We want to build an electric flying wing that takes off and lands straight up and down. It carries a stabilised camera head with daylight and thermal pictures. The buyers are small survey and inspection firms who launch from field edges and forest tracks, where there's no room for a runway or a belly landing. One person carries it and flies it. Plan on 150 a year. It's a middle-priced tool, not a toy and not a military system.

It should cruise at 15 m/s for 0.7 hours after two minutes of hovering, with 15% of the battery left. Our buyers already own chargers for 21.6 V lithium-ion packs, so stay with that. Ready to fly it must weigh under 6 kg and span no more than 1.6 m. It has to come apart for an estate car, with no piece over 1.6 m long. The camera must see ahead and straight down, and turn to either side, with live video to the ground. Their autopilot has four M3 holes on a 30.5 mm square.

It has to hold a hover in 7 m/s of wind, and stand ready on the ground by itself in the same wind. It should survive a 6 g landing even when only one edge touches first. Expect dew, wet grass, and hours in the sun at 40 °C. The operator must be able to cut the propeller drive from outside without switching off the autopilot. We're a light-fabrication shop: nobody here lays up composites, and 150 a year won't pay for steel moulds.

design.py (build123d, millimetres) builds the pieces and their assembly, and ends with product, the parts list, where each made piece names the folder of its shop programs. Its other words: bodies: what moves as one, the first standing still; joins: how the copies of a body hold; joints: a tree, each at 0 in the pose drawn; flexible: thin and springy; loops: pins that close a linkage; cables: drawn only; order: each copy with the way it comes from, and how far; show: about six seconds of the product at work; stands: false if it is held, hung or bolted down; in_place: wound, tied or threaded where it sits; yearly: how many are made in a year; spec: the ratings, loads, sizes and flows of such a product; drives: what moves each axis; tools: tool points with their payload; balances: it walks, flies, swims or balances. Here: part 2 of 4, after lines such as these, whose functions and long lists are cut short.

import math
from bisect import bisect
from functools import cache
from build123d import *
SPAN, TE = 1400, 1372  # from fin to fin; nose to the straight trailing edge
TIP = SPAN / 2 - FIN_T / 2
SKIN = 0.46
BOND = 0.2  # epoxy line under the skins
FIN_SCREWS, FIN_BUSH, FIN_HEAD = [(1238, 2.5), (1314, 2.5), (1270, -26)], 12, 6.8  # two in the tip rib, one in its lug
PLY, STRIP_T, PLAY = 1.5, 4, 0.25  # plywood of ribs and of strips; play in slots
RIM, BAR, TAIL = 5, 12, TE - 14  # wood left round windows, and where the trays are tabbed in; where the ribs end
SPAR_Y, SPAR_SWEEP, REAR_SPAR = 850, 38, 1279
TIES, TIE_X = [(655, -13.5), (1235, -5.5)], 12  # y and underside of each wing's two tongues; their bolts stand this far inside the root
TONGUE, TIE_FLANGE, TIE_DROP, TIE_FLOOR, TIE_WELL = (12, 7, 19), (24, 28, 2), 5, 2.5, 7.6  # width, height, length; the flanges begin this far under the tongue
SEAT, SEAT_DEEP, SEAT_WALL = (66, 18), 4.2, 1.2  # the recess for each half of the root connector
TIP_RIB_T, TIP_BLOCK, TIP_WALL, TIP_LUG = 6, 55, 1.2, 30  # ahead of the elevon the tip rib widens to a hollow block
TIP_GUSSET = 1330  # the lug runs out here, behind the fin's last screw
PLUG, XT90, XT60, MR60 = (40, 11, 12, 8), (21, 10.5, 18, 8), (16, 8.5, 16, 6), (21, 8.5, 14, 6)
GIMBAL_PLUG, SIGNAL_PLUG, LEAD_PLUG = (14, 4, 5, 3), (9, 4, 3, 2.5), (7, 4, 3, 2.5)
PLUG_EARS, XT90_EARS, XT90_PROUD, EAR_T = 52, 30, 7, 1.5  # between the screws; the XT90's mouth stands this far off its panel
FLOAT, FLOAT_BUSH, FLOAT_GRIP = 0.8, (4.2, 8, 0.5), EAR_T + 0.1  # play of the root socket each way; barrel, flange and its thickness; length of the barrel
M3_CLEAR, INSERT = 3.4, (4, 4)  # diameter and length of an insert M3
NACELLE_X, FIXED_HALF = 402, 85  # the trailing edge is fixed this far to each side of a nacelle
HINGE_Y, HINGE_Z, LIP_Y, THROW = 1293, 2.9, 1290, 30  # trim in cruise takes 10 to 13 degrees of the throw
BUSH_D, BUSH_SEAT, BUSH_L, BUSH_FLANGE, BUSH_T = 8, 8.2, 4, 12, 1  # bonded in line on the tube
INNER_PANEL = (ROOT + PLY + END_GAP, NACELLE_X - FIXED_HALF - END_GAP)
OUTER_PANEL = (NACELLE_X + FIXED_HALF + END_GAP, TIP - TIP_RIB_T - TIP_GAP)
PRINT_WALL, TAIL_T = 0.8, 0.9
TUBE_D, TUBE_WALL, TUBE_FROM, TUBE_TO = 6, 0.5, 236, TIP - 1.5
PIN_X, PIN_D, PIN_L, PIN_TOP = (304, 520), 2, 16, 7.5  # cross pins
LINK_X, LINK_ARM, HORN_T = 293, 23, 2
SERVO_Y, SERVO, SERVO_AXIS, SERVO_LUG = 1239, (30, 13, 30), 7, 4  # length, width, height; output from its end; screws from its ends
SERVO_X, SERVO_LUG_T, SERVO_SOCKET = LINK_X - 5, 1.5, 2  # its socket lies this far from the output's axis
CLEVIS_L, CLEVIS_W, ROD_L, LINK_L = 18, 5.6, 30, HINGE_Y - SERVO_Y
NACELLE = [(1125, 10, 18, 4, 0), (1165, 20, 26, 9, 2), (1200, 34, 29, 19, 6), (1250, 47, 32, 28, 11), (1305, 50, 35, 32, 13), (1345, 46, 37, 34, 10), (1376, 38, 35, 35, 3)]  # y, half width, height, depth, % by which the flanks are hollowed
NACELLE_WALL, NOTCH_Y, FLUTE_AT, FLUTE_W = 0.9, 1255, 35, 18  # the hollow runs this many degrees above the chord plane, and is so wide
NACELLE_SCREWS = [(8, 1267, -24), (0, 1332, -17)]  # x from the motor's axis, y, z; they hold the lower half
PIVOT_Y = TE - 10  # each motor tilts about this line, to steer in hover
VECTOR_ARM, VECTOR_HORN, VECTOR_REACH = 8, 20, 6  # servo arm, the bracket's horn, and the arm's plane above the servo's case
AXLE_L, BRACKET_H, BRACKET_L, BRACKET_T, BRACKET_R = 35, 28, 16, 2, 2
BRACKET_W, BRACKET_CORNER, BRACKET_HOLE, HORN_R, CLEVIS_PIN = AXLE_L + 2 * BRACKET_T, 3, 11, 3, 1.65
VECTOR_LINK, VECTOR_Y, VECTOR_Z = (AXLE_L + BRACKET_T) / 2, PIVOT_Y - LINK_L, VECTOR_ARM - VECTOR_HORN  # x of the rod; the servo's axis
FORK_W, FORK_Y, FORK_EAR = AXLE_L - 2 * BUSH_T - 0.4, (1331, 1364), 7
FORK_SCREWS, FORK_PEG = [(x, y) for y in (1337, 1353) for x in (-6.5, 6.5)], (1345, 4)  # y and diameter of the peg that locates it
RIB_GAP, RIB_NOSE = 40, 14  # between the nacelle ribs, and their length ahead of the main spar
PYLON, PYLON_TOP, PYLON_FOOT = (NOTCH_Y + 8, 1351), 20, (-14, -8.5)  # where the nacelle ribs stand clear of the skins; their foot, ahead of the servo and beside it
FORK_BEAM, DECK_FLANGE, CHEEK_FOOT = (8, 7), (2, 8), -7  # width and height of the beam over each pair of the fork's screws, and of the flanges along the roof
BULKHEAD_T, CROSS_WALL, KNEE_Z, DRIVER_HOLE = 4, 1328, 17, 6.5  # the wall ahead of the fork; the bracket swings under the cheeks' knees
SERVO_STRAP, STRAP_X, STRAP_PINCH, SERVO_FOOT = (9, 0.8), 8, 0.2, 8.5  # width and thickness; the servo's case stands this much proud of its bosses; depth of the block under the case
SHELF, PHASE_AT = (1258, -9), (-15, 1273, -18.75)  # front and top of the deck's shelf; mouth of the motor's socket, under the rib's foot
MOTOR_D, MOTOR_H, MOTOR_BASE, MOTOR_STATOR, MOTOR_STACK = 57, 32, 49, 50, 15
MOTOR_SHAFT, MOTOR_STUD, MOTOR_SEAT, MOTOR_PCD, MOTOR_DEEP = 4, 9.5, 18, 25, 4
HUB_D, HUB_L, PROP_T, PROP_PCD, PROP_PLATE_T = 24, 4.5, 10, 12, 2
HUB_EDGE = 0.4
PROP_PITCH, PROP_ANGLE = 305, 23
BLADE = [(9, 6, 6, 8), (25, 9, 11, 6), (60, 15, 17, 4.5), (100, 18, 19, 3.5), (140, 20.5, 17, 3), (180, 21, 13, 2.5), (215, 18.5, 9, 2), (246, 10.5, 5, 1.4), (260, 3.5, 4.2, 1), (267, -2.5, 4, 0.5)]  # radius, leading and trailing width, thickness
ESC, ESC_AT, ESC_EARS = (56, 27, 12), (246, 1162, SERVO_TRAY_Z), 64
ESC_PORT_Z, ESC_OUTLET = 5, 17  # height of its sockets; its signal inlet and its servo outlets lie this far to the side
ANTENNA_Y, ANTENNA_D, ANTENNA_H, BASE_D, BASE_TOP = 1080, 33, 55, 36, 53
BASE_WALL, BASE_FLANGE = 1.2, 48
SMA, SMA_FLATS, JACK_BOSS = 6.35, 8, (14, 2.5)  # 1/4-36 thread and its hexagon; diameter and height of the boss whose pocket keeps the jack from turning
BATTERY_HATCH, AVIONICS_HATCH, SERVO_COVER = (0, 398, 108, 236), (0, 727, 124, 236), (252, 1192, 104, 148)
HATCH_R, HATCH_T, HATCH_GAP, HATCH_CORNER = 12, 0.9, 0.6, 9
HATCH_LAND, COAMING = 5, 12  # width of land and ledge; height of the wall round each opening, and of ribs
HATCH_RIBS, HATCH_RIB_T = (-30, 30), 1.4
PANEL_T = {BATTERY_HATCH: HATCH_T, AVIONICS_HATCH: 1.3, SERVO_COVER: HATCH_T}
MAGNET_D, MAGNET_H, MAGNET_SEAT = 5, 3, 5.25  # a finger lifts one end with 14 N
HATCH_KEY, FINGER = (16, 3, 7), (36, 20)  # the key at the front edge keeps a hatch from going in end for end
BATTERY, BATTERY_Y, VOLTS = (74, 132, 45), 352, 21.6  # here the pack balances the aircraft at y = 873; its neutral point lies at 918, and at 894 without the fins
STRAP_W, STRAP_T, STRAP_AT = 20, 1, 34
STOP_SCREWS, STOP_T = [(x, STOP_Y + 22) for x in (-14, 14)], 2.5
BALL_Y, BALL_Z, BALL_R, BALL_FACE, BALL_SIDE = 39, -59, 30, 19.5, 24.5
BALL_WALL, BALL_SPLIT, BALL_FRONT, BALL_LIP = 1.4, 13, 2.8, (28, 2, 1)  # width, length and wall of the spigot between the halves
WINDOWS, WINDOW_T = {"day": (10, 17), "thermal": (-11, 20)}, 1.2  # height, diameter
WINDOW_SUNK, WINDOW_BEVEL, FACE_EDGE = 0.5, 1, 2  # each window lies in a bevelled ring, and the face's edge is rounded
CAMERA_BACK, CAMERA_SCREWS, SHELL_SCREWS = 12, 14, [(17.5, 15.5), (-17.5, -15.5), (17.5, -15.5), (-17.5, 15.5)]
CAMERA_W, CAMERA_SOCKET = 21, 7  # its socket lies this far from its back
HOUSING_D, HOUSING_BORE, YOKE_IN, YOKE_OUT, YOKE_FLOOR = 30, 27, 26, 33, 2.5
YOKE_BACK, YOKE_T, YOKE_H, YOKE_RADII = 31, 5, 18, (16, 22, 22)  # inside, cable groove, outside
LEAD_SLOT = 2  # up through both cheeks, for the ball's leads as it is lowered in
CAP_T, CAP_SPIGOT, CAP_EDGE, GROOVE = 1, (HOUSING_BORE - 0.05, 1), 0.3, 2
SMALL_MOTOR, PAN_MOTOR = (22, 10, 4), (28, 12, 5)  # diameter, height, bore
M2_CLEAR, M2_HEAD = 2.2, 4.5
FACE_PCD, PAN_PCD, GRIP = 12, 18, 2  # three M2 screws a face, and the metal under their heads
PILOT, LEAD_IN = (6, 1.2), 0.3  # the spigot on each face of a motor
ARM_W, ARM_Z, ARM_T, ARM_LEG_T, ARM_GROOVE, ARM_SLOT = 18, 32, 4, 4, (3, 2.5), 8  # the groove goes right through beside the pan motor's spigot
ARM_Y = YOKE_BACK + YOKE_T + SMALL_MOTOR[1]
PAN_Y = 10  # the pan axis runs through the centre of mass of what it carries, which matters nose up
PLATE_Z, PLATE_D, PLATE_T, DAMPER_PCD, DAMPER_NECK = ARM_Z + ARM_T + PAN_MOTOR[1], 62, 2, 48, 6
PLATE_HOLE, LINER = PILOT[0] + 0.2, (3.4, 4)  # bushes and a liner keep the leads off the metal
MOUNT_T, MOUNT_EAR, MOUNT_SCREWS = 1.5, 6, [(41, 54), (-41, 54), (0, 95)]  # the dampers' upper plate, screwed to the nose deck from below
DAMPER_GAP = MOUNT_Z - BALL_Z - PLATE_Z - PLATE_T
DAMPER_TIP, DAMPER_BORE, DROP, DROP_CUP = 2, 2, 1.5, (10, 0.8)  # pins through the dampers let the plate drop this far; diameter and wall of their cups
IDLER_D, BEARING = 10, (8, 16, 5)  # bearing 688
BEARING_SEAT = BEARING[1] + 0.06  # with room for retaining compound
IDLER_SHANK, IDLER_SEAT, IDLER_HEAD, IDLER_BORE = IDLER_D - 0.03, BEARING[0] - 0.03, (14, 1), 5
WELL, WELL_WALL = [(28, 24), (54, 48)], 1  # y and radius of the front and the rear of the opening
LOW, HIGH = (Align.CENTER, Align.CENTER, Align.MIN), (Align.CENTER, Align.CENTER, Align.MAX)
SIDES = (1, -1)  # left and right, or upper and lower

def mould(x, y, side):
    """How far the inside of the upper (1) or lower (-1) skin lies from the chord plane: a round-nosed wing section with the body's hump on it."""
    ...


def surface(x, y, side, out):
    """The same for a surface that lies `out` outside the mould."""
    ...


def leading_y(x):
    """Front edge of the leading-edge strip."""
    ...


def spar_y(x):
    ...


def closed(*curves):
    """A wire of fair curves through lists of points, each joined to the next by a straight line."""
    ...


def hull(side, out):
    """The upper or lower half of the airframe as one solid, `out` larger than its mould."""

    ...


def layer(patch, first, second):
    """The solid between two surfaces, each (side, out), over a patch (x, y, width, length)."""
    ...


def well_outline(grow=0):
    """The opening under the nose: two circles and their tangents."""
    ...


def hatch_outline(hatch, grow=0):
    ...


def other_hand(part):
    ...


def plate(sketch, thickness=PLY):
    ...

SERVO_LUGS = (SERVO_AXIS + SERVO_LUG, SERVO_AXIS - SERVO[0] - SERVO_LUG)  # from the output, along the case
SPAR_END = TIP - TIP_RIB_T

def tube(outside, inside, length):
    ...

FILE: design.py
@cache
def make_left_tip_rib():
    """A hollow block, slotted for the main spar and bonded to the rear one, and a gusset under the wing for the fin's third screw."""

    def section(x, wall, end):
        front = leading_y(x) + BOND + 6 * wall
        stations = [front + (end - front) * k * (k + 7) / (16 * 23) for k in range(17)]  # closer toward the nose
        return closed([(x, y, -surface(x, y, -1, -BOND - wall)) for y in stations], [(x, y, surface(x, y, 1, -BOND - wall)) for y in stations[::-1]])

    inner, face, lug = TIP - TIP_BLOCK, TIP - TIP_RIB_T, FIN_SCREWS[2]
    spar_end, spar_foot = Pos(SPAR_END, spar_y(SPAR_END), 0) * Rot(0, 0, SPAR_SWEEP), (Align.MAX, Align.CENTER, Align.CENTER)
    with BuildPart() as hollow:
        add(Solid.make_loft([section(x, TIP_WALL, REAR_SPAR - PLY / 2 - 1.5) for x in (inner - 1, (inner + face) / 2, face)]))
        with Locations(spar_end):
            Box(2 * TIP_BLOCK, PLY + PLAY + 2 * TIP_WALL, 40, align=spar_foot, mode=Mode.SUBTRACT)
    with BuildPart() as rib:
        add(Solid.make_loft([section(x, 0, TAIL + 4) for x in (inner, (inner + TIP) / 2, TIP)]))
        with Locations((face, REAR_SPAR - PLY / 2, 0)):
            Box(TIP_BLOCK, 100, 40, align=(Align.MAX, Align.MIN, Align.CENTER), mode=Mode.SUBTRACT)  # room for the rear spar and the elevon
        add(hollow.part, mode=Mode.SUBTRACT)
        with BuildSketch(Plane.YZ.offset(face)):
            with Locations(lug):
                Circle(7)
                Polygon((-6.3, -3), (3, -6.3), (TIP_GUSSET - lug[0], -lug[1] - 2), (TIP_GUSSET - lug[0], -lug[1]), (-TIP_LUG / 2, -lug[1]), (-TIP_LUG / 2, 15), align=None)
        extrude(amount=TIP_RIB_T)
        with Locations(spar_end):
            Box(2 * TIP_BLOCK, PLY + PLAY, 40, align=spar_foot, mode=Mode.SUBTRACT)
        with Locations(Plane.YZ.offset(TIP)):
            with Locations((HINGE_Y, HINGE_Z)):
                Hole(BUSH_SEAT / 2, TIP_RIB_T)
            with Locations(*FIN_SCREWS):
                Hole(INSERT[0] / 2, TIP_RIB_T)
    return rib.part


def make_right_tip_rib():
    return other_hand(make_left_tip_rib())


# ======== Wing root fittings. z = 0 is the root, and z points into the fitting's own half; each is pulled against its rib.
def tie_flange():
    """On the back of the rib; y = 0 is the underside of the tongue."""
    with BuildSketch(Plane.XY.offset(PLY)) as flange:
        with Locations((0, -TIE_DROP)):
            RectangleRounded(*TIE_FLANGE[:2], 3, align=(Align.CENTER, Align.MIN))
    return flange.sketch


def make_wing_tongue():
    width, height, length = TONGUE
    with BuildPart() as tongue:
        with Locations((0, 0, PLY)):
            Box(width, height, length + PLY, align=(Align.CENTER, Align.MIN, Align.MAX))
            chamfer(tongue.edges().group_by(Axis.Z)[0], 1)
        extrude(tie_flange(), amount=TIE_FLANGE[2])
        with Locations(Plane((0, 0, -TIE_X), z_dir=(0, -1, 0))):
            Hole(2.5)  # for an insert M4
    return tongue.part


def make_tongue_pocket():
    """The bolt comes up from the belly through its well, and pins the tongue."""
    width, height, length = TONGUE
    with BuildPart() as pocket:
        extrude(tie_flange(), amount=TIE_FLANGE[2])
        with Locations((0, -TIE_FLOOR, PLY)):
            Box(width + 4, TIE_FLOOR + height + 2, length - PLY, align=(Align.CENTER, Align.MIN, Align.MIN))
        Box(width + 2 * PLAY, height + 2 * PLAY, length + 1, align=(Align.CENTER, Align.MIN, Align.MIN), mode=Mode.SUBTRACT)
        with Locations(Plane((0, -TIE_FLOOR, TIE_X), z_dir=(0, -1, 0))):
            Cylinder(TIE_WELL / 2 + 1.2, 4.2, align=LOW)
            Cylinder(TIE_WELL / 2, 5, align=LOW, mode=Mode.SUBTRACT)
            Hole(2.1)
    return pocket.part


def make_connector_seat():
    """A recess in the root, so that either half of the connector is screwed on from outside."""
    (length, height), floor = SEAT, SEAT_DEEP + 1.5
    with BuildPart() as seat:
        Box(length + 2 * SEAT_WALL, height + 2 * SEAT_WALL, floor, align=LOW)
        with Locations((0, 0, PLY)):
            Box(length + 10, height + 10, SEAT_WALL, align=LOW)
        with Locations((0, 0, SEAT_DEEP)), GridLocations(PLUG_EARS, 1, 2, 1):
            Cylinder(INSERT[0], INSERT[1] + 1, align=LOW)
            Hole(INSERT[0] / 2)
        Box(length, height, SEAT_DEEP, align=LOW, mode=Mode.SUBTRACT)
        Box(PLUG[0] + 2 * FLOAT + 1, PLUG[1] + 2 * FLOAT + 1, 2 * floor, align=LOW, mode=Mode.SUBTRACT)
    return seat.part


# ======== Elevons and their drive
def elevon_section(x, inset=0):
    """A round nose about the hinge and a wedge to the trailing edge; the inset section is the hollow."""
    radius = min(mould(x, LIP_Y, 1) - HINGE_Z, mould(x, LIP_Y, -1) + HINGE_Z) - 0.6 - inset
    end = TE - inset * (TE - HINGE_Y) / radius
    lift = HINGE_Z * (TE - end) / (TE - HINGE_Y)
    flanks = []
    for side in SIDES:
        tail = Vector(x, end, lift + side * TAIL_T / 2)
        dy, dz = tail.Y - HINGE_Y, tail.Z - HINGE_Z
        turn = math.atan2(dz, dy) + side * math.acos(radius / math.hypot(dy, dz))
        flanks.append((Vector(x, HINGE_Y + radius * math.cos(turn), HINGE_Z + radius * math.sin(turn)), tail))
    (top, top_tail), (bottom, bottom_tail) = flanks
    nose = Edge.make_three_point_arc(top, (x, HINGE_Y - radius, HINGE_Z), bottom)
    return Face(Wire([nose, Edge.make_line(bottom, bottom_tail), Edge.make_line(bottom_tail, top_tail), Edge.make_line(top_tail, top)]))


def elevon(ends, pin_x, webs):
    """A hollow panel. Its webs carry the torque tube, and have a hole to let the powder out."""
    with BuildPart() as hollow:
        loft([elevon_section(x, PRINT_WALL) for x in ends], ruled=True)
        with Locations(*[(x, HINGE_Y, 0) for x in (*ends, *webs)]):
            Box(2.4, 200, 40, mode=Mode.SUBTRACT)
        with Locations((pin_x, HINGE_Y, 0)):
            Box(8, 24, 40, mode=Mode.SUBTRACT)
    with BuildPart() as panel:
        loft([elevon_section(x) for x in ends], ruled=True)
        add(hollow.part, mode=Mode.SUBTRACT)
        with BuildSketch(Plane.YZ):
            with Locations((HINGE_Y, HINGE_Z)):
                Circle(TUBE_D / 2 + 0.1)
            with Locations((HINGE_Y + 22, HINGE_Z - 0.8)):
                SlotOverall(16, 6)
        extrude(amount=TIP, mode=Mode.SUBTRACT)
    return panel.part


def pin_hole(x):
    """Right through, so that the pin can be driven out again.."""
    with Locations((x, HINGE_Y, HINGE_Z)):
        Cylinder(PIN_D / 2, 2 * PIN_L, mode=Mode.SUBTRACT)


@cache
def make_left_inner_elevon():
    with BuildPart() as panel:
        add(elevon(INNER_PANEL, PIN_X[0], [TUBE_FROM + 6, LINK_X]))
        with BuildSketch(Plane.YZ.offset(LINK_X)):  # the horn
            with Locations((HINGE_Y, HINGE_Z - LINK_ARM)):
                Circle(3)
                Polygon((-2.7, 1.3), (2.2, -2), (22, 16.6), (12, 15), (3.5, 14.4), align=None)
                Circle(CLEVIS_PIN / 2, mode=Mode.SUBTRACT)
        extrude(amount=HORN_T / 2, both=True)
        pin_hole(PIN_X[0])
    return panel.part


@cache
def make_left_outer_elevon():
    with BuildPart() as panel:
        add(elevon(OUTER_PANEL, PIN_X[1], [570, 630]))
        pin_hole(PIN_X[1])
    return panel.part


def make_right_inner_elevon():
    return other_hand(make_left_inner_elevon())


def make_right_outer_elevon():
    return other_hand(make_left_outer_elevon())


def make_torque_tube():
    with BuildPart() as part:
        add(tube(TUBE_D, TUBE_D - 2 * TUBE_WALL, TUBE_TO - TUBE_FROM))
        with Locations(*[Plane((0, 0, x - TUBE_FROM), z_dir=(1, 0, 0)) for x in PIN_X]):
            Cylinder(PIN_D / 2, 2 * TUBE_D, mode=Mode.SUBTRACT)
    return part.part


def make_hinge_bush():
    with BuildPart() as bush:
        Cylinder(BUSH_D / 2, BUSH_L - BUSH_T, align=HIGH)
        chamfer(bush.edges().sort_by(Axis.Z)[0], 0.4)
        Cylinder(BUSH_FLANGE / 2, BUSH_T, align=LOW)
        Cylinder(TUBE_D / 2 + 0.05, 3 * BUSH_L, mode=Mode.SUBTRACT)
    return bush.part


def make_spring_pin():
    with BuildPart() as pin:
        Cylinder(PIN_D / 2, PIN_L, align=HIGH)
        chamfer(pin.edges().filter_by(GeomType.CIRCLE), 0.2)
        Cylinder(PIN_D / 2 - 0.4, PIN_L, align=HIGH, mode=Mode.SUBTRACT)
        with Locations((0, -PIN_D / 2, 0)):
            Box(0.24, PIN_D, PIN_L, align=HIGH, mode=Mode.SUBTRACT)
    return pin.part


def make_servo_case():
    length, width, height = SERVO
    with BuildPart() as case:
        with Locations((SERVO_AXIS - length / 2, 0, 0)):
            Box(length, width, height, align=HIGH)
            fillet(case.edges().filter_by(Axis.Z), 1.5)
        with BuildSketch(Plane.XZ):
            with Locations((SERVO_AXIS - length / 2, -height / 2)):
                SlotOverall(length + 4 * SERVO_LUG, 7)
            with Locations(*[(x, -height / 2) for x in SERVO_LUGS]):
                Circle(1.2, mode=Mode.SUBTRACT)
        extrude(amount=SERVO_LUG_T / 2, both=True)
        Cylinder(5.5, 1, align=LOW)
        with Locations((0, 0, 1)):
            Hole(2.55, 4)
        mouth(Plane((SERVO_SOCKET, 0, -height), x_dir=(1, 0, 0), z_dir=(0, 0, -1)), LEAD_PLUG)
    return case.part


def servo_arm(length, plane):
    """The output shaft with its arm and screw."""
    with BuildPart() as arm:
        with Locations((0, 0, -2.9)):
            Cylinder(2.5, plane + 2.9, align=LOW)
        with BuildSketch(Plane.XY.offset(plane)):
            Circle(4)
            Polygon((0, -4), (length, -2.5), (length, 2.5), (0, 4), align=None)
            with Locations((length, 0)):
                Circle(2.5)
                Circle(CLEVIS_PIN / 2, mode=Mode.SUBTRACT)
        extrude(amount=HORN_T / 2, both=True)
        with Locations((0, 0, plane + HORN_T / 2)):
            Cylinder(2.2, 1.3, align=LOW)
    return arm.part


def make_servo_arm():
    return servo_arm(LINK_ARM, LINK_X - SERVO_X)


def make_vector_arm():
    return servo_arm(VECTOR_ARM, VECTOR_REACH)


def make_clevis():
    """The pin runs along z, the rod along x."""
    with BuildPart() as clevis:
        with BuildSketch():
            with Locations((4, 0)):
                SlotOverall(13, 5)
        extrude(amount=CLEVIS_W / 2, both=True)
        with Locations(Plane.YZ.offset(8)):
            Cylinder(2.2, CLEVIS_L - 8, align=LOW)
        Box(16, 6, HORN_T + 0.3, mode=Mode.SUBTRACT)
        Hole(0.8)
        Cylinder(0.85, 3, align=LOW, mode=Mode.SUBTRACT)
        with Locations(Plane.YZ.offset(CLEVIS_L)):
            Hole(1, 8)
    return clevis.part


def make_pushrod():
    with BuildPart() as rod:
        Cylinder(1, ROD_L, align=HIGH)
    return rod.part


# ======== Hatches and covers
def hatch_corners(hatch):
    """Each corner's fastening, and the height at which cover and frame meet there."""
    x0, y0, width, length = hatch
    places = [(x0 + sx * (width / 2 - HATCH_CORNER), y0 + sy * (length / 2 - HATCH_CORNER)) for sx in SIDES for sy in SIDES]
    return [(x, y, round(5.5 - mould(x, y, -1), 1)) for x, y in places]


def patch_of(hatch):
    return (*hatch[:2], hatch[2] + 16, hatch[3] + 16)


def hatch_frame(hatch, seat_d, seat_depth):
    """A land bonded inside the skin, with a ledge for the cover, a coaming that stiffens the opening and a cup at each corner."""
    ledge, corners = SKIN - PANEL_T[hatch] - 0.2, hatch_corners(hatch)
    with BuildPart() as recess:
        add(layer(patch_of(hatch), (-1, ledge), (-1, 8)))
        extrude(hatch_outline(hatch), amount=-120, mode=Mode.INTERSECT)
    with BuildPart() as room:
        add(layer(patch_of(hatch), (-1, -COAMING - 2), (-1, ledge - HATCH_T)))
        extrude(hatch_outline(hatch, HATCH_LAND - HATCH_T), amount=120, both=True, mode=Mode.INTERSECT)
    with BuildPart() as frame:
        add(layer(patch_of(hatch), (-1, -COAMING), (-1, -BOND)))
        extrude(hatch_outline(hatch, HATCH_LAND), amount=120, both=True, mode=Mode.INTERSECT)
        extrude(hatch_outline(hatch, -HATCH_LAND), amount=120, both=True, mode=Mode.SUBTRACT)
        add(room.part, mode=Mode.SUBTRACT)
        with Locations(*corners):
            Cylinder(6.5, 11, align=HIGH)
            Cylinder(6.5, 1, align=LOW)
            Cylinder(4.5, 4, align=LOW)
            Cylinder(5.1, 12, align=HIGH, mode=Mode.SUBTRACT)
            Cylinder(seat_d / 2, seat_depth, align=LOW, mode=Mode.SUBTRACT)
        add(recess.part, mode=Mode.SUBTRACT)
    return frame.part


def hatch_cover(hatch):
    """A flush panel with a boss at each corner."""
    with BuildPart() as bosses:
        for x, y, top in hatch_corners(hatch):
            with Locations((x, y, top)):
                Cylinder(4.7, top + mould(x, y, -1) + 5, align=HIGH)
        add(layer(patch_of(hatch), (-1, SKIN - HATCH_T / 2), (-1, 12)), mode=Mode.SUBTRACT)
    with BuildPart() as cover:
        add(layer(patch_of(hatch), (-1, SKIN - PANEL_T[hatch]), (-1, SKIN)))
        extrude(hatch_outline(hatch, -HATCH_GAP), amount=-120, mode=Mode.INTERSECT)
        add(bosses.part)
    return cover.part


def key_at(hatch):
    return (hatch[0], hatch[1] - hatch[3] / 2 + HATCH_GAP + 0.4 + HATCH_KEY[1] / 2)

def magnet_hatch(hatch):
    x, y, _, length = hatch
    finger, inside = (x, y + length / 2 - 23), (-1, SKIN - HATCH_T / 2)
    with BuildPart() as key:
        with Locations(key_at(hatch)):
            Box(*HATCH_KEY[:2], 120, align=HIGH)
        add(layer(patch_of(hatch), (-1, -HATCH_KEY[2]), inside), mode=Mode.INTERSECT)
    with BuildPart() as lip:
        with BuildSketch():
            with Locations(finger):
                SlotOverall(FINGER[0] + 4, FINGER[1] + 4)
        extrude(amount=-120)
        add(layer(patch_of(hatch), (-1, -2), inside), mode=Mode.INTERSECT)
    with BuildPart() as cover:
        add([hatch_cover(hatch), key.part, lip.part])
        with Locations(*hatch_corners(hatch)):
            Hole(MAGNET_SEAT / 2, MAGNET_H)
        with BuildSketch():
            with Locations(finger):
                SlotOverall(*FINGER)  # finger hold and air outlet
            with Locations((x, y - length / 2 + 32)), GridLocations(9, 1, 5, 1):
                SlotOverall(30, 3, rotation=90)  # air inlet
        extrude(amount=-120, mode=Mode.SUBTRACT)
    return cover.part


def magnet_frame(hatch):
    """Its ledge is notched for the key, and its land is thicker there."""
    x, y, _, length = hatch
    with BuildPart() as bridge:
        with Locations((x, y - length / 2 - HATCH_LAND + HATCH_T / 2)):
            Box(HATCH_KEY[0] + 24, HATCH_LAND - HATCH_T, 120, align=(Align.CENTER, Align.MIN, Align.MAX))
        add(layer(patch_of(hatch), (-1, -HATCH_KEY[2]), (-1, -BOND - HATCH_T / 2)), mode=Mode.INTERSECT)
    with BuildPart() as frame:
        add([hatch_frame(hatch, MAGNET_SEAT, MAGNET_H), bridge.part])
        with Locations((x, key_at(hatch)[1] - HATCH_KEY[1] / 2 - 0.5)):
            Box(HATCH_KEY[0] + 1, 2 * HATCH_LAND, 120, align=(Align.CENTER, Align.MIN, Align.MAX), mode=Mode.SUBTRACT)
    return frame.part


def make_battery_hatch():
    return magnet_hatch(BATTERY_HATCH)


def make_avionics_hatch():
    """It is nearly flat, so ribs stiffen it."""
    x, y, _, length = AVIONICS_HATCH
    with BuildPart() as ribs:
        with Locations(*[(x + across, y) for across in HATCH_RIBS]):
            Box(HATCH_RIB_T, length - 2 * HATCH_CORNER, 120, align=HIGH)
        add(layer(patch_of(AVIONICS_HATCH), (-1, -COAMING), (-1, SKIN - HATCH_T / 2)), mode=Mode.INTERSECT)
    with BuildPart() as cover:
        add([magnet_hatch(AVIONICS_HATCH), ribs.part])
    return cover.part


def make_battery_hatch_frame():
    return magnet_frame(BATTERY_HATCH)


def make_avionics_hatch_frame():
    return magnet_frame(AVIONICS_HATCH)


@cache
def make_left_servo_cover():
    with BuildPart() as cover:
        add(hatch_cover(SERVO_COVER))
        for x, y, z in hatch_corners(SERVO_COVER):
            with Locations(Plane((x, y, z - 10), z_dir=(0, 0, -1))):
                CounterBoreHole(1.7, 3.2, 8, 11)
        with BuildSketch():
            with Locations((LINK_X, SERVO_Y - 1)):
                SlotOverall(27, 5, rotation=90)  # the servo's arm swings here
            with Locations((ESC_AT[0], ESC_AT[1])), GridLocations(8, 1, 6, 1):
                SlotOverall(32, 3, rotation=90)  # cooling air for the controller and the motor
        extrude(amount=-60, mode=Mode.SUBTRACT)
    return cover.part


@cache
def make_left_cover_frame():
    return hatch_frame(SERVO_COVER, 4, 5)


def make_right_servo_cover():
    return other_hand(make_left_servo_cover())


def make_right_cover_frame():
    return other_hand(make_left_cover_frame())


# ======== Nacelles, motors and propellers
def nacelle_body(wall):
    def section(y, half, height, depth, flute):
        ring = []
        for t in (2 * math.pi * k / 36 + 0.05 for k in range(36)):
            full = 1 - flute / 100 * math.exp(-(((math.degrees(math.asin(math.sin(t))) - FLUTE_AT) / FLUTE_W) ** 2))
            ring.append(Vector(NACELLE_X + (half * full - wall) * math.cos(t), y, ((height + depth) / 2 * full - wall) * math.sin(t) + (height - depth) / 2 * math.sin(t) ** 2))
        return Wire([Edge.make_spline(ring, periodic=True, parameters=list(range(37)))])

    *rows, last = NACELLE
    return Solid.make_loft([section(*row) for row in (*rows, (last[0] + wall / 2, *last[1:]))])


@cache
def nacelle_half(side):
    """A blister above (1) or below (-1) the wing; the two meet behind the trailing edge."""
    front = NACELLE[0][0] - 5
    wing = layer((NACELLE_X, (front + TE + 0.5) / 2, 2 * FIXED_HALF, TE + 0.5 - front), (1, SKIN + BOND), (-1, SKIN + BOND))
    with BuildPart() as nacelle:
        add(nacelle_body(0))
        add(nacelle_body(NACELLE_WALL), mode=Mode.SUBTRACT)
        add(wing, mode=Mode.SUBTRACT)
        with Locations((NACELLE_X, TE, side * 30)):
            Box(2 * FIXED_HALF, 600, 60 - BOND, mode=Mode.INTERSECT)
    return nacelle.part


def lower_nacelle(hand):
    """It comes off for the servo and the motor. Its screws lie on the same side of both motors.."""
    places = [(hand * NACELLE_X + x, y, z) for x, y, z in NACELLE_SCREWS]
    shell, room = nacelle_half(-1), nacelle_body(NACELLE_WALL / 2)
    with BuildPart() as bosses:
        with Locations(*places):
            Cylinder(4.5, 20, align=HIGH)
        add(room if hand > 0 else other_hand(room), mode=Mode.INTERSECT)
    with BuildPart() as nacelle:
        add([shell if hand > 0 else other_hand(shell), bosses.part])
        with Locations(*[Plane((x, y, z - 20), z_dir=(0, 0, -1)) for x, y, z in places]):
            CounterBoreHole(M3_CLEAR / 2, 3.2, 18, 21)
    return nacelle.part


def make_left_upper_nacelle():
    return nacelle_half(1)


def make_left_lower_nacelle():
    return lower_nacelle(1)


def make_right_upper_nacelle():
    return other_hand(nacelle_half(1))


def make_right_lower_nacelle():
    return lower_nacelle(-1)


VECTOR_X = VECTOR_LINK - VECTOR_REACH  # top of the servo's case
VECTOR_SCREWS = [(VECTOR_X - SERVO[2] / 2, VECTOR_Z - d) for d in SERVO_LUGS]
CASE_Z, CASE_BACK = (VECTOR_Z - SERVO_AXIS, VECTOR_Z - SERVO_AXIS + SERVO[0]), VECTOR_Y + SERVO[1] / 2  # underside, top and rear face of that case
STRAP_SCREWS = [(STRAP_X, z + way * (INSERT[0] + 2 * PLAY)) for z, way in zip(CASE_Z, (-1, 1))]


def make_nacelle_deck():
    """A box between the nacelle ribs: the fork is screwed under its beams, and the servo is screwed and strapped to its bulkhead. x = 0 is the motor's axis.."""
    (start, end), wall, (front, shelf), half = PYLON, VECTOR_Y - SERVO[1] / 2, SHELF, RIB_GAP / 2
    (beam_w, beam_h), (flange_w, flange_h), back, sole = FORK_BEAM, DECK_FLANGE, FORK_Y[1], CASE_Z[0] - SERVO_FOOT
    behind, ahead = (Align.CENTER, Align.MIN, Align.MIN), (Align.CENTER, Align.MAX, Align.MAX)
    block_x, lug_face = VECTOR_SCREWS[0][0] - INSERT[0], VECTOR_Y - SERVO_LUG_T / 2
    with BuildPart() as deck:
        with Locations((0, start, PYLON_TOP)):
            Box(RIB_GAP + 2 * PLY, back - start, PLY, align=behind)  # roof
        with Locations(*[(0, y, PYLON_TOP) for x, y in FORK_SCREWS if x > 0]):
            Box(RIB_GAP, beam_w, beam_h, align=LOW)
        for s in SIDES:
            with BuildSketch(Plane.YZ.offset(s * (half + PLY))):
                Polygon((start, PYLON_TOP), (back, PYLON_TOP), (back, PYLON_TOP + flange_h), (wall, PYLON_TOP + flange_h), align=None)
            extrude(amount=-s * flange_w)  # flange
            with BuildSketch(Plane.YZ.offset(s * half)):
                Polygon((wall, CHEEK_FOOT), (end, CHEEK_FOOT), (end, KNEE_Z - 3), (end + 3, KNEE_Z), (back, KNEE_Z), (back, PYLON_TOP), (wall, PYLON_TOP), align=None)
            extrude(amount=-s * PLY)  # cheek
        with Locations((0, CROSS_WALL, CHEEK_FOOT)):
            Box(RIB_GAP, PLY, PYLON_TOP - CHEEK_FOOT, align=behind)
        with Locations(*[Plane((x, CROSS_WALL + PLY, z), z_dir=(0, 1, 0)) for x, z in (VECTOR_SCREWS[1], STRAP_SCREWS[1])]):
            Hole(DRIVER_HOLE / 2, PLY)
        with BuildSketch(Plane.XZ.offset(-wall)):
            Polygon((half, PYLON_TOP), (-half, PYLON_TOP), (-half, CASE_Z[0] + 4), (4 - half, CASE_Z[0]), (block_x, CASE_Z[0]), (block_x, sole), (VECTOR_X, sole), (half, sole + 3), align=None)
        extrude(amount=BULKHEAD_T)
        with Locations((VECTOR_X, wall - 1, CHEEK_FOOT)):
            Box(half - VECTOR_X, 1, CHEEK_FOOT - sole, align=(Align.MIN, Align.MIN, Align.MAX), mode=Mode.SUBTRACT)  # the clevis swings here
        for z0, z1 in ((sole, CASE_Z[0] - PLAY), (CASE_Z[1] + PLAY, PYLON_TOP)):  # a block under the case and one over it, stepped for the lug and the strap
            for x0, face in ((block_x, lug_face), (STRAP_X - SERVO_STRAP[0] / 2, CASE_BACK - STRAP_PINCH)):
                with Locations((x0, wall, z0)):
                    Box(VECTOR_X - x0, face - wall, z1 - z0, align=Align.MIN)
        with Locations(*[Plane((x, lug_face, z), z_dir=(0, 1, 0)) for x, z in VECTOR_SCREWS]):
            Hole(0.9, 6.5)
        with Locations(*[Plane((x, CASE_BACK - STRAP_PINCH, z), z_dir=(0, 1, 0)) for x, z in STRAP_SCREWS]):
            Hole(INSERT[0] / 2, INSERT[1] + 2)
        with Locations((0, wall - BULKHEAD_T, shelf)):
            Box(RIB_GAP, wall - BULKHEAD_T - front, PLY, align=ahead)
        for x, foot in ((half, sole + 3), (VECTOR_SCREWS[0][0] + 1, sole)):
            with BuildSketch(Plane.YZ.offset(x)):
                Polygon((start + 3, shelf), (start + 3, PYLON_FOOT[0]), (wall - BULKHEAD_T, foot), (wall - BULKHEAD_T, shelf), align=None)
            extrude(amount=-2)  # gussets for the bulkhead's foot
        with Locations((-half, PHASE_AT[1], shelf)):
            Box(half + PHASE_AT[0] + MR60[0] / 2, MR60[2], shelf - PHASE_AT[2] - MR60[1] / 2, align=(Align.MIN, Align.MAX, Align.MAX))  # for the motor's socket
        for (x, y, z), top in zip(NACELLE_SCREWS, (shelf, 0)):
            with Locations((x, y, z)):
                Cylinder(INSERT[0] - 0.25, top - z, align=LOW)
                Cylinder(INSERT[0] / 2, INSERT[1] + 1.5, align=LOW, mode=Mode.SUBTRACT)
        with Locations(*[(x, y, PYLON_TOP) for x, y in FORK_SCREWS]):
            Cylinder(INSERT[0] / 2, beam_h, align=LOW, mode=Mode.SUBTRACT)
        with Locations((0, FORK_PEG[0], PYLON_TOP)):
            Cylinder(FORK_PEG[1] / 2 - 0.1, BRACKET_T, align=HIGH)
    return deck.part


def make_servo_strap():
    """A spring strip over the output end of the tilt servo's case: it takes the pushrod's pull, and the lugs only locate.."""
    (_, low), (_, high) = STRAP_SCREWS
    with BuildSketch() as strap:
        RectangleRounded(high - low + 2 * INSERT[0], SERVO_STRAP[0], 2)
        with GridLocations(high - low, 1, 2, 1):
            Circle(M3_CLEAR / 2, mode=Mode.SUBTRACT)
    return plate(strap.sketch, SERVO_STRAP[1])


def channel(width):
    """Section of a bent channel: its back lies on z = 0, its flanges point down."""
    with BuildSketch(Plane.XZ) as section:
        RectangleRounded(width, 120, BRACKET_R + BRACKET_T, align=(Align.CENTER, Align.MAX))
        offset(amount=-BRACKET_T, mode=Mode.SUBTRACT)
        Rectangle(width, 50, align=(Align.CENTER, Align.MAX), mode=Mode.INTERSECT)
    return section.sketch


def fork_flange():
    """Along the fork, and down from its back."""
    (front, back), bent = FORK_Y, BRACKET_R + BRACKET_T + 2
    with BuildSketch() as flange:
        with Locations((PIVOT_Y, -PYLON_TOP)):
            Circle(FORK_EAR)
        with Locations((front, 0)):
            Rectangle(back - front, bent, align=(Align.MIN, Align.MAX))
        Polygon((front, -bent), (PIVOT_Y - 0.6 * FORK_EAR, -PYLON_TOP - 0.8 * FORK_EAR), (PIVOT_Y + 0.96 * FORK_EAR, 0.28 * FORK_EAR - PYLON_TOP), (back, -bent), align=None)
        with Locations((PIVOT_Y, -PYLON_TOP)):
            Circle(BUSH_SEAT / 2, mode=Mode.SUBTRACT)
    return flange.sketch


def make_motor_fork():
    """It carries the bushes in which the motor tilts.."""
    with BuildPart() as fork:
        extrude(Plane.YZ * fork_flange(), amount=FORK_W, both=True)
        extrude(channel(FORK_W), amount=TE, both=True, mode=Mode.INTERSECT)
        with Locations(*FORK_SCREWS):
            Hole(M3_CLEAR / 2, BRACKET_T)
        with Locations((0, FORK_PEG[0])):
            Hole(FORK_PEG[1] / 2, BRACKET_T)
    return fork.part


def bracket_flange(horn):
    """Across the bracket (positive is down in the aircraft), and forward from the motor's base."""
    with BuildSketch() as flange:
        Rectangle(BRACKET_H, BRACKET_L, align=(Align.CENTER, Align.MAX))
        fillet(flange.vertices().group_by(Axis.Y)[0], BRACKET_CORNER)
        with Locations((0, PIVOT_Y - TE)):
            if horn:
                with Locations((VECTOR_HORN / 2, 0)):
                    SlotCenterToCenter(VECTOR_HORN, 2 * HORN_R)
                with Locations((VECTOR_HORN, 0)):
                    Circle(CLEVIS_PIN / 2, mode=Mode.SUBTRACT)
            Circle(1.6, mode=Mode.SUBTRACT)
    return flange.sketch


def make_motor_bracket():
    """A channel: the motor stands on z = 0, the flanges point forward and are screwed to the axle's ends.."""
    with BuildPart() as bracket:
        for s in SIDES:
            extrude(Plane.YZ * bracket_flange(s > 0), amount=BRACKET_W, dir=(s, 0, 0))
        extrude(channel(BRACKET_W), amount=BRACKET_H, both=True, mode=Mode.INTERSECT)
        Hole(BRACKET_HOLE / 2, BRACKET_T)
        with PolarLocations(MOTOR_PCD / 2, 4, 45):
            Hole(M3_CLEAR / 2, BRACKET_T)
    return bracket.part


def make_motor_axle():
    with BuildPart() as axle:
        Cylinder(TUBE_D / 2, AXLE_L)
        chamfer(axle.edges().filter_by(GeomType.CIRCLE), LEAD_IN)
        with Locations((0, 0, AXLE_L / 2), (0, 0, 8 - AXLE_L / 2)):
            Cylinder(1.5, 8, align=HIGH, mode=Mode.SUBTRACT)
    return axle.part


def make_motor_base():
    with BuildPart() as base:
        with BuildSketch():
            Circle(MOTOR_BASE / 2)
            with PolarLocations(MOTOR_BASE / 2, 4, 45):
                Circle(MOTOR_BASE * 0.17, mode=Mode.SUBTRACT)
            with PolarLocations(MOTOR_PCD / 2, 4):
                Circle(1.5, mode=Mode.SUBTRACT)
        extrude(amount=MOTOR_DEEP)
        Cylinder(MOTOR_STATOR * 0.2, MOTOR_H - 5.5, align=LOW)  # bearing tube
        Hole(MOTOR_STATOR * 0.1 + 0.1)
    return base.part


def make_motor_windings():
    with BuildPart() as stator:
        with Locations((0, 0, MOTOR_H / 2 + 1)):
            Cylinder(MOTOR_STATOR / 2, MOTOR_STACK)
            Cylinder(MOTOR_STATOR / 2 - 1, MOTOR_H - MOTOR_DEEP - 5)
            Cylinder(MOTOR_STATOR * 0.2, MOTOR_H, mode=Mode.SUBTRACT)
            with PolarLocations(MOTOR_STATOR * 0.42, 12):
                Box(MOTOR_STATOR * 0.3, MOTOR_STATOR * 0.04, MOTOR_H, mode=Mode.SUBTRACT)
    return stator.part


def make_motor_bell():
    with BuildPart() as bell:
        with BuildSketch(Plane.XY.offset(MOTOR_DEEP + 0.5)):
            Circle(MOTOR_D / 2)
            Circle(MOTOR_STATOR / 2 + 0.25, mode=Mode.SUBTRACT)
        extrude(amount=MOTOR_H - MOTOR_DEEP - 1.5)
        with BuildSketch(Plane.XY.offset(MOTOR_H - 2.5)):
            Circle(MOTOR_D / 2)
            with PolarLocations((MOTOR_SEAT + MOTOR_STATOR) / 4 + 0.3, 6, 30):
                RectangleRounded((MOTOR_STATOR - MOTOR_SEAT) / 2 - 2, MOTOR_STATOR * 0.22, 2, mode=Mode.SUBTRACT)
        extrude(amount=1.5)
        chamfer(bell.edges().group_by(Axis.Z)[-1].sort_by(SortBy.LENGTH)[-1], 0.6)
        with Locations((0, 0, MOTOR_H)):
            Cylinder(MOTOR_SEAT / 2, 5, align=HIGH)
            Cylinder(MOTOR_STATOR * 0.1, MOTOR_H - 0.5, align=HIGH)
            with GridLocations(PROP_PCD, 1, 2, 1):
                Hole(1.5, MOTOR_DEEP + 0.2)
            Cylinder(MOTOR_SHAFT / 2 - 0.01, MOTOR_STUD, align=LOW)
        chamfer(bell.edges().group_by(Axis.Z)[-1], 0.4)
    return bell.part


def make_propeller_hub():
    """It keeps the blades off the bell. The motor's shaft runs through it, and centres the propeller."""
    with BuildPart() as hub:
        Cylinder(HUB_D / 2, HUB_L, align=LOW)
        chamfer(hub.edges().filter_by(GeomType.CIRCLE), HUB_EDGE)
        Hole(MOTOR_SHAFT / 2)
        with GridLocations(PROP_PCD, 1, 2, 1):
            Hole(M3_CLEAR / 2)
    return hub.part


def make_propeller_plate():
    with BuildPart() as part:
        Cylinder(HUB_D / 2, PROP_PLATE_T, align=LOW)
        with GridLocations(PROP_PCD, 1, 2, 1):
            Hole(1.7)
    return part.part


def propeller_of(hand):
    """Both have one outline; their twist is opposite, so that the torques cancel."""

    def section(r, lead, trail, thickness):
        slope = hand * min(PROP_PITCH / (2 * math.pi * r), r / 140)  # the root flattens into the hub
        ring = []
        for angle in map(math.radians, range(-150, 151, 25)):
            f, half = (1 - math.cos(angle)) / (1 + math.cos(math.pi / 6)), math.sin(angle) / 2
            y = (lead + trail) * (f if hand > 0 else 1 - f) - lead
            ring.append(Vector(r, y, PROP_T / 2 + y * slope - thickness * half * (1.3 - 0.9 * f)))
        return closed(ring)

    blade = Solid.make_loft([section(*row) for row in BLADE])
    with BuildPart() as propeller:
        Cylinder(HUB_D / 2 + 3, PROP_T, align=LOW)
        with PolarLocations(0, 2):
            add(blade)
        Hole(MOTOR_SHAFT / 2)
        with GridLocations(PROP_PCD, 1, 2, 1):
            Hole(1.6)
    return propeller.part


def make_left_propeller():
    return propeller_of(1)


def make_right_propeller():
    return propeller_of(-1)


def make_motor_controller():
    length, width, height = ESC
    with BuildPart() as controller:
        with BuildSketch():
            SlotOverall(ESC_EARS + 7, 9)
            RectangleRounded(length, width, 2)
            with GridLocations(ESC_EARS, 1, 2, 1):
                Circle(1.2, mode=Mode.SUBTRACT)
        extrude(amount=SERVO_LUG_T)
        with BuildSketch():
            RectangleRounded(length, width, 2)
        extrude(amount=height)
        with Locations((0, 0, height)), GridLocations(5, 1, 9, 1):
            Box(2.5, width, 5, mode=Mode.SUBTRACT)  # cooling fins
        for x, size in ((0, XT60), (-ESC_OUTLET, SIGNAL_PLUG)):
            mouth(Plane((x, width / 2, ESC_PORT_Z), x_dir=(1, 0, 0), z_dir=(0, 1, 0)), size)
        for x, size in ((0, MR60), (ESC_OUTLET, LEAD_PLUG), (-ESC_OUTLET, LEAD_PLUG)):
            mouth(Plane((x, -width / 2, ESC_PORT_Z), x_dir=(1, 0, 0), z_dir=(0, -1, 0)), size)
    return controller.part


# ======== Antennas
@cache
def make_left_antenna_base():
    """It comes up through the skin; its flange is bonded to the skin and between the nacelle ribs. The jack's hexagon is bonded into a pocket under its roof."""
    patch, under = (NACELLE_X, ANTENNA_Y, RIB_GAP - PLAY, BASE_FLANGE), (1, -BOND - 2)
    flange, below = layer(patch, under, (1, -BOND)), layer(patch, (1, -20), (1, -BOND - 1))
    with BuildPart() as base:
        with Locations((NACELLE_X, ANTENNA_Y, BASE_TOP)):
            Cylinder(BASE_D / 2, 28, align=HIGH)
        chamfer(base.edges().sort_by(Axis.Z)[-1], 0.8)
        add(below, mode=Mode.SUBTRACT)
        add(flange)
        with Locations((NACELLE_X, ANTENNA_Y, BASE_TOP - 2)):
            Cylinder(BASE_D / 2 - BASE_WALL, BASE_TOP, align=HIGH, mode=Mode.SUBTRACT)
            Cylinder(SMA / 2 + 0.15, 3, align=LOW, mode=Mode.SUBTRACT)
        with BuildSketch(Plane((NACELLE_X, ANTENNA_Y, BASE_TOP - 2))):
            Circle(JACK_BOSS[0] / 2)
            RegularPolygon((SMA_FLATS + PLAY) / 2, 6, major_radius=False, mode=Mode.SUBTRACT)
        extrude(amount=-JACK_BOSS[1])
    return base.part


def make_right_antenna_base():
    return other_hand(make_left_antenna_base())


def make_antenna():
    with BuildPart() as antenna:
        Cylinder(ANTENNA_D / 2, ANTENNA_H, align=LOW)
        fillet(antenna.edges().sort_by(Axis.Z)[-1], 3)
        Cylinder(5.5, 2.5, align=LOW, mode=Mode.SUBTRACT)
        Cylinder(SMA / 2, 10, align=LOW, mode=Mode.SUBTRACT)
    return antenna.part


def make_antenna_jack():
    with BuildPart() as jack:
        with BuildSketch():
            RegularPolygon(SMA_FLATS / 2, 6, major_radius=False)
        extrude(amount=-2)
        Cylinder(SMA / 2, 11, align=LOW)
        Cylinder(2, 10, align=HIGH)
    return jack.part


def nut(thread, flats, height):
    with BuildPart() as part:
        with BuildSketch():
            RegularPolygon(flats / 2, 6, major_radius=False)
            Circle(thread / 2, mode=Mode.SUBTRACT)
        extrude(amount=height)
    return part.part


# ======== Gimbal. Its pieces are built about the middle of the ball.
def trio(pcd):
    """Three screws: one straight down (or forward), so that the leads pass between the others."""
    return [(pcd / 2 * math.sin(math.radians(a)), -pcd / 2 * math.cos(math.radians(a))) for a in (0, 120, 240)]


def make_gimbal_well():
    with BuildPart() as well:
        extrude(well_outline(WELL_WALL), amount=STRIP_T / 2)
        extrude(well_outline(WELL_WALL), amount=-90)
        add(hull(-1, -BOND), mode=Mode.INTERSECT)
        extrude(well_outline(), amount=100, both=True, mode=Mode.SUBTRACT)
    return well.part


def make_gimbal_plate():
    with BuildPart() as part:
        with BuildSketch():
            Circle(PLATE_D / 2)
            with PolarLocations(PLATE_D / 2 + 4, 4, 45):
                Circle(14, mode=Mode.SUBTRACT)
            fillet(vertices().filter_by(lambda v: abs(v.X) > 1 and abs(v.Y) > 1), 3)
            with PolarLocations(DAMPER_PCD / 2, 4):
                Circle(DAMPER_NECK / 2, mode=Mode.SUBTRACT)
            with Locations(*trio(PAN_PCD)):
                Circle(M2_CLEAR / 2, mode=Mode.SUBTRACT)
            Circle(PLATE_HOLE / 2, mode=Mode.SUBTRACT)
        extrude(amount=PLATE_T)
    return part.part


def make_gimbal_mount():
    """The dampers are pulled through it on the bench. It is built about the pan axis.."""
    (x, y), _, (_, rear) = screws = [(x, y - BALL_Y - PAN_Y) for x, y in MOUNT_SCREWS]
    with BuildPart() as part:
        with BuildSketch():
            Polygon((0, -DAMPER_PCD / 2 - 1), (x, y), (0, rear), (-x, y), align=None)
            offset(amount=MOUNT_EAR)
            with PolarLocations(DAMPER_PCD / 2, 4):
                Circle(DAMPER_NECK / 2, mode=Mode.SUBTRACT)
            with Locations(*screws):
                Circle(2.25, mode=Mode.SUBTRACT)
            Circle(PLATE_HOLE / 2, mode=Mode.SUBTRACT)
        extrude(amount=MOUNT_T)
    return part.part


def make_cable_bush():
    return flanged_nut(PAN_MOTOR[2], PLATE_HOLE + 3, 1, PLATE_HOLE - 0.1, PLATE_T - PILOT[1] - 0.1)


def make_cable_liner():
    return tube(LINER[0] - 0.05, LINER[0] - 0.4, LINER[1])


def make_damper():
    neck, lip, bore, top = DAMPER_NECK / 2, DAMPER_NECK / 2 + 1, DAMPER_BORE / 2, DAMPER_GAP + MOUNT_T
    with BuildPart() as damper:
        with BuildSketch(Plane.XZ):
            with BuildLine():
                Polyline((lip, 0), (neck, 0), (neck, -PLATE_T), (lip, -PLATE_T), (neck, -PLATE_T - DAMPER_TIP), (bore, -PLATE_T - DAMPER_TIP), (bore, top + DAMPER_TIP), (neck, top + DAMPER_TIP), (lip, top), (neck, top), (neck, DAMPER_GAP), (lip, DAMPER_GAP))
                ThreePointArc((lip, DAMPER_GAP), (lip + 1.8, DAMPER_GAP / 2), (lip, 0))
            make_face()
        revolve(axis=Axis.Z)
    return damper.part


def drop_cup():
    """It covers a damper's tip; its rim lies on z = 0."""
    diameter, wall = DROP_CUP
    with BuildPart() as cup:
        Cylinder(diameter / 2, DAMPER_TIP + wall, align=LOW)
        Cylinder(diameter / 2 - wall, DAMPER_TIP, align=LOW, mode=Mode.SUBTRACT)
    return cup.part


def make_damper_pin():
    with BuildPart() as pin:
        add(drop_cup())
        with Locations((0, 0, DAMPER_TIP)):
            Cylinder(DAMPER_BORE / 2, 2 * DAMPER_TIP + MOUNT_T + DAMPER_GAP + PLATE_T + DROP + 3, align=HIGH)
        chamfer(pin.edges().sort_by(Axis.Z)[0], LEAD_IN)
    return pin.part


def make_pin_washer():
    with BuildPart() as washer:
        add(drop_cup())
        with Locations((0, 0, DAMPER_TIP)):
            Cylinder(DAMPER_BORE, 2.5, align=LOW)
        Hole(DAMPER_BORE / 2)
    return washer.part


def gimbal_stator(size, pcd):
    diameter, height, hollow = size
    with BuildPart() as stator:
        Cylinder(diameter / 2, 3.5, align=LOW)
        Cylinder(diameter / 2 - 2.2, height - 3.7, align=LOW)
        Cylinder(PILOT[0] / 2 - 0.01, PILOT[1], align=HIGH)
        chamfer(stator.edges().sort_by(Axis.Z)[0], LEAD_IN)
        Hole(hollow / 2)
        with Locations(*trio(pcd)):
            Cylinder(1, 3.6, align=LOW, mode=Mode.SUBTRACT)
    return stator.part


def gimbal_rotor(size):
    diameter, height, hollow = size
    with BuildPart() as rotor:
        with Locations((0, 0, height)):
            Cylinder(diameter / 2, height - 3.7, align=HIGH)
            chamfer(rotor.edges().sort_by(Axis.Z)[-1], 0.5)
            Cylinder(PILOT[0] / 2 - 0.01, PILOT[1], align=LOW)
            chamfer(rotor.edges().sort_by(Axis.Z)[-1], LEAD_IN)
            Hole(hollow / 2)
            with Locations(*trio(FACE_PCD)):
                Hole(1, 3.6)
        Cylinder(diameter / 2 - 2.1, height - 3.6, align=LOW, mode=Mode.SUBTRACT)
    return rotor.part


def arm_profile():
    """Seen from the side: it hugs the ball, so that it swings inside the well."""
    top, front, back = ARM_Z + ARM_T, PAN_Y - ARM_W / 2, ARM_Y + ARM_LEG_T
    with BuildSketch() as profile:
        Polygon((front, ARM_Z), (PAN_Y + 13, ARM_Z), (ARM_Y, 15), (ARM_Y, -ARM_W / 2), (back, -ARM_W / 2), (back, 17), (PAN_Y + 14, top), (front, top), align=None)
        fillet(profile.vertices().filter_by(lambda v: v.X > PAN_Y and v.Y > 0), 5)
    return profile.sketch


def make_pan_arm():
    top, back = ARM_Z + ARM_T, ARM_Y + ARM_LEG_T
    rear = Plane((0, back, 0), x_dir=(-1, 0, 0), z_dir=(0, 1, 0))
    with BuildPart() as arm:
        extrude(Plane.YZ * arm_profile(), amount=ARM_W / 2, both=True)
        for plane in (Plane((0, PAN_Y, top)), rear):
            with BuildSketch(plane):
                with Locations((0, 40)):
                    SlotCenterToCenter(80, ARM_W, rotation=90)
            extrude(amount=-80, mode=Mode.INTERSECT)
            with BuildSketch(plane):
                with Locations((0, 15)):
                    SlotCenterToCenter(30, ARM_GROOVE[0], rotation=90)
            extrude(amount=-ARM_GROOVE[1], mode=Mode.SUBTRACT)  # cable way
            with Locations(plane):
                Hole(PILOT[0] / 2, ARM_T + 1)
        with BuildSketch(Plane((0, PAN_Y + ARM_SLOT / 2, top))):
            SlotCenterToCenter(ARM_SLOT, ARM_GROOVE[0], rotation=90)
        extrude(amount=-ARM_T, mode=Mode.SUBTRACT)
        with Locations(rear), Locations(*trio(FACE_PCD)):
            CounterBoreHole(M2_CLEAR / 2, M2_HEAD / 2, ARM_LEG_T - GRIP, ARM_T + 1)
        with Locations(Plane((0, PAN_Y, ARM_Z), x_dir=(-1, 0, 0), z_dir=(0, 0, -1))), Locations(*trio(FACE_PCD)):
            CounterBoreHole(M2_CLEAR / 2, M2_HEAD / 2, ARM_T - GRIP, ARM_T + 1)
    return arm.part


def yoke_side():
    with BuildSketch() as profile:
        Circle(HOUSING_D / 2)
        Rectangle(YOKE_BACK + YOKE_T, YOKE_H, align=(Align.MIN, Align.CENTER))
        fillet(profile.vertices().filter_by(lambda v: 0 < v.X < HOUSING_D / 2), 6)
    return profile.sketch


def yoke_plan(k):
    """Seen from above: the inside (0), the middle of the cable groove (1) or the outside (2)."""
    half, back = (YOKE_IN, (YOKE_IN + YOKE_FLOOR + YOKE_OUT) / 2 - 0.25, YOKE_OUT)[k], YOKE_BACK + k * YOKE_T / 2
    with BuildSketch() as plan:
        with Locations((0, back)):
            RectangleRounded(2 * half, 100, YOKE_RADII[k], align=(Align.CENTER, Align.MAX))
    return plan.sketch


def yoke_groove():
    with BuildSketch() as groove:
        add(offset(yoke_plan(1), GROOVE / 2, mode=Mode.PRIVATE))
        add(offset(yoke_plan(1), -GROOVE / 2, mode=Mode.PRIVATE), mode=Mode.SUBTRACT)
        with Locations((0, YOKE_BACK + YOKE_T / 2 - YOKE_RADII[1])):
            Rectangle(80, 80, align=(Align.CENTER, Align.MIN), mode=Mode.INTERSECT)
        with Locations(*[(v.X - math.copysign(GROOVE / 2, v.X), v.Y) for v in groove.vertices().group_by(Axis.Y)[0] if abs(v.X) > 31]):
            Circle(GROOVE / 2)
    return groove.sketch

def make_yoke():
    with BuildPart() as yoke:
        extrude(Plane.YZ * yoke_side(), amount=YOKE_OUT, both=True)
        extrude(yoke_plan(2), amount=HOUSING_D, both=True, mode=Mode.INTERSECT)
        extrude(yoke_plan(0), amount=HOUSING_D, both=True, mode=Mode.SUBTRACT)
        for s in SIDES:
            with Locations(Plane((s * YOKE_OUT, 0, 0), x_dir=(0, s, 0), z_dir=(s, 0, 0))):
                Hole(HOUSING_BORE / 2, YOKE_OUT - YOKE_IN - YOKE_FLOOR)
                if s > 0:
                    Hole(PILOT[0] / 2, 10)
                    with Locations(*trio(FACE_PCD)):
                        Hole(M2_CLEAR / 2, 10)
                else:
                    with Locations((0, 0, YOKE_IN + YOKE_FLOOR - YOKE_OUT)):
                        CounterSinkHole(IDLER_D / 2, IDLER_D / 2 + LEAD_IN, 5, 90)
        Box(2 * YOKE_OUT, LEAD_SLOT, HOUSING_D, align=LOW, mode=Mode.SUBTRACT)
        with Locations(Plane.XZ.offset(-YOKE_BACK)):
            Hole(PILOT[0] / 2, YOKE_T)
            with Locations(*trio(FACE_PCD)):
                CounterBoreHole(M2_CLEAR / 2, M2_HEAD / 2, YOKE_T - GRIP, YOKE_T)
        extrude(Pos(0, 0, YOKE_H / 2 - GROOVE) * yoke_groove(), amount=HOUSING_D, dir=(0, 0, 1), mode=Mode.SUBTRACT)
        with Locations((0, YOKE_BACK + YOKE_T / 2, 0)):
            Cylinder(LINER[0] / 2, YOKE_H, align=LOW, mode=Mode.SUBTRACT)
    return yoke.part


def make_side_cap():
    with BuildPart() as cap:
        Cylinder(HOUSING_D / 2, CAP_T, align=LOW)
        Cylinder(CAP_SPIGOT[0] / 2, CAP_SPIGOT[1], align=HIGH)
        rims = cap.edges().filter_by(GeomType.CIRCLE).sort_by(Axis.Z)
        chamfer([rims[0], rims[-1]], CAP_EDGE)
    return cap.part


IDLER_STEP = YOKE_IN + YOKE_FLOOR - BALL_SIDE


def make_idler_pin():
    """Hollow, for the camera leads.."""
    with BuildPart() as pin:
        Cylinder(IDLER_HEAD[0] / 2, IDLER_HEAD[1], align=LOW)
        Cylinder(IDLER_SHANK / 2, IDLER_STEP, align=HIGH)
        chamfer(pin.edges().sort_by(Axis.Z)[0], LEAD_IN)
        Cylinder(IDLER_SEAT / 2, IDLER_STEP + BEARING[2], align=HIGH)
        chamfer(pin.edges().sort_by(Axis.Z)[0], LEAD_IN)
        Hole(IDLER_BORE / 2)
    return pin.part


def make_pin_liner():
    """The camera leads twist in it.."""
    return tube(IDLER_BORE - 0.05, IDLER_BORE - 0.4, IDLER_HEAD[1] + IDLER_STEP + BEARING[2])


def ball(inset, y0, y1):
    with BuildPart() as solid:
        Sphere(BALL_R - inset, rotation=(90, 0, 0))
        with Locations((0, (y0 + y1) / 2, 0)):
            Box(2 * (BALL_SIDE - inset), y1 - y0, 2 * BALL_R + 2, mode=Mode.INTERSECT)
    return solid.part


MOTOR_FLOOR = YOKE_IN - SMALL_MOTOR[1]


def make_ball_front():
    with BuildPart() as room:
        add(ball(BALL_WALL, BALL_FRONT - BALL_FACE, BALL_R))
        with Locations(Plane.YZ.offset(MOTOR_FLOOR - YOKE_FLOOR)):
            Cylinder(SMALL_MOTOR[0] / 2 + 1.6, 20, align=LOW, mode=Mode.SUBTRACT)
        with Locations(Plane.YZ.offset(BEARING[2] + 1.5 - BALL_SIDE)):
            Cylinder(BEARING[1] / 2 + 2, 20, align=HIGH, mode=Mode.SUBTRACT)
        with Locations(Plane.XZ), Locations(*SHELL_SCREWS):
            Cylinder(2.7, 2 * BALL_R, mode=Mode.SUBTRACT)
    with BuildPart() as shell:
        add(ball(0, -BALL_FACE, BALL_SPLIT))
        fillet(shell.faces().sort_by(Axis.Y)[0].edges(), FACE_EDGE)
        add(room.part, mode=Mode.SUBTRACT)
        for z, diameter in WINDOWS.values():
            with Locations(Plane.XZ.offset(BALL_FACE)), Locations((0, z)):
                CounterBoreHole(diameter / 2 - 1.5, diameter / 2 + 0.1, WINDOW_SUNK + WINDOW_T, 5)
                Cone(diameter / 2 + 0.1, diameter / 2 + WINDOW_BEVEL, WINDOW_SUNK, align=HIGH, mode=Mode.SUBTRACT)
        with Locations(Plane.YZ.offset(BALL_SIDE)):
            CounterBoreHole(PILOT[0] / 2, SMALL_MOTOR[0] / 2 + 0.5, BALL_SIDE - MOTOR_FLOOR, 15)
            with Locations(*trio(FACE_PCD)):
                Hole(1.15, 15)
        with Locations(Plane((-BALL_SIDE, 0, 0), z_dir=(-1, 0, 0))):
            CounterBoreHole(BEARING[1] / 2 - 0.8, BEARING_SEAT / 2, BEARING[2], 8)
            Cone(BEARING_SEAT / 2, BEARING_SEAT / 2 + LEAD_IN, LEAD_IN, align=HIGH, mode=Mode.SUBTRACT)
        with Locations(Plane.XZ.offset(-BALL_SPLIT)), Locations(*SHELL_SCREWS):
            Cylinder(0.9, 6, align=LOW, mode=Mode.SUBTRACT)
    return shell.part


CAMERA_POSTS = [(s * CAMERA_SCREWS / 2, z) for z, _ in WINDOWS.values() for s in SIDES]
SENSOR_Y = 22


def make_ball_rear():
    """It carries both cameras and the inertial sensor."""
    with BuildPart() as room:
        add(ball(BALL_WALL, 0, BALL_R))
        with Locations(Plane.XZ):
            with Locations(*SHELL_SCREWS, *CAMERA_POSTS):
                Cylinder(3.2, 2 * BALL_R, mode=Mode.SUBTRACT)
        with Locations((0, SENSOR_Y + 5, 0)):
            Box(8, 10, 8, mode=Mode.SUBTRACT)
    (width, length, wall), spigot = BALL_LIP, math.sqrt((BALL_R - BALL_WALL) ** 2 - BALL_SPLIT**2) - 0.15
    with BuildPart() as shell:
        add(ball(0, BALL_SPLIT, BALL_R + 1))
        add(room.part, mode=Mode.SUBTRACT)
        with BuildSketch(Plane.XZ.offset(length - BALL_SPLIT)):
            Circle(spigot)
            Circle(spigot - wall, mode=Mode.SUBTRACT)
            Rectangle(width, 2 * BALL_R, mode=Mode.INTERSECT)
        extrude(amount=-length - 2.2)
        with Locations(Plane.XZ.offset(-CAMERA_BACK)), Locations(*CAMERA_POSTS):
            Cylinder(3.2, BALL_SPLIT - CAMERA_BACK, align=HIGH)
        with Locations(Plane((0, BALL_R, 0), x_dir=(-1, 0, 0), z_dir=(0, 1, 0))):
            with Locations(*CAMERA_POSTS):
                CounterBoreHole(1.15, 2.25, BALL_R - CAMERA_BACK - 2.5, BALL_R)
            with Locations(*SHELL_SCREWS):
                CounterBoreHole(1.25, 2.3, BALL_R - BALL_SPLIT - 1.5, BALL_R)
    return shell.part


def camera(kind, size):
    """A camera core: z = 0 is its back, the lens looks along +z."""
    lens, length = WINDOWS[kind][1] - 3.4, CAMERA_BACK + BALL_FACE - WINDOW_SUNK - WINDOW_T - 0.5
    with BuildPart() as core:
        Box(CAMERA_W, size, 20, align=LOW)
        fillet(core.edges().filter_by(Axis.Z), 2)
        Cylinder(lens / 2, length, align=LOW)
        with Locations((0, 0, length)):
            Hole(lens / 2 - 1.5, 1)
        with GridLocations(CAMERA_SCREWS, 1, 2, 1):
            Cylinder(1, 4, align=LOW, mode=Mode.SUBTRACT)
        mouth(Plane((-CAMERA_W / 2, 0, CAMERA_SOCKET), x_dir=(0, 1, 0), z_dir=(-1, 0, 0)), LEAD_PLUG)
    return core.part


def disc(diameter, height, edge=0):
    with BuildPart() as part:
        Cylinder(diameter / 2, height, align=LOW)
        if edge:
            chamfer(part.edges().filter_by(GeomType.CIRCLE), edge)
    return part.part


def block(width, length, height, radius=1):
    with BuildPart() as part:
        Box(width, length, height, align=LOW)
        fillet(part.edges().filter_by(Axis.Z), radius)
    return part.part


# ======== Battery, boards and connectors
def make_battery():
    with BuildPart() as pack:
        Box(*BATTERY, align=LOW)
        fillet(pack.edges(), 4)
    return pack.part


def make_strap():
    """A loop round the battery, its cradle and the tray."""
    height = BATTERY[2] + STOP_T + PLY
    with BuildPart() as strap:
        with BuildSketch(Plane.XZ):
            with Locations((0, height / 2 - PLY)):
                RectangleRounded(BATTERY[0] + 2 * STRAP_T, height + 2 * STRAP_T, STRAP_T)
                Rectangle(BATTERY[0], height, mode=Mode.SUBTRACT)
        extrude(amount=STRAP_W / 2, both=True)
    return strap.part
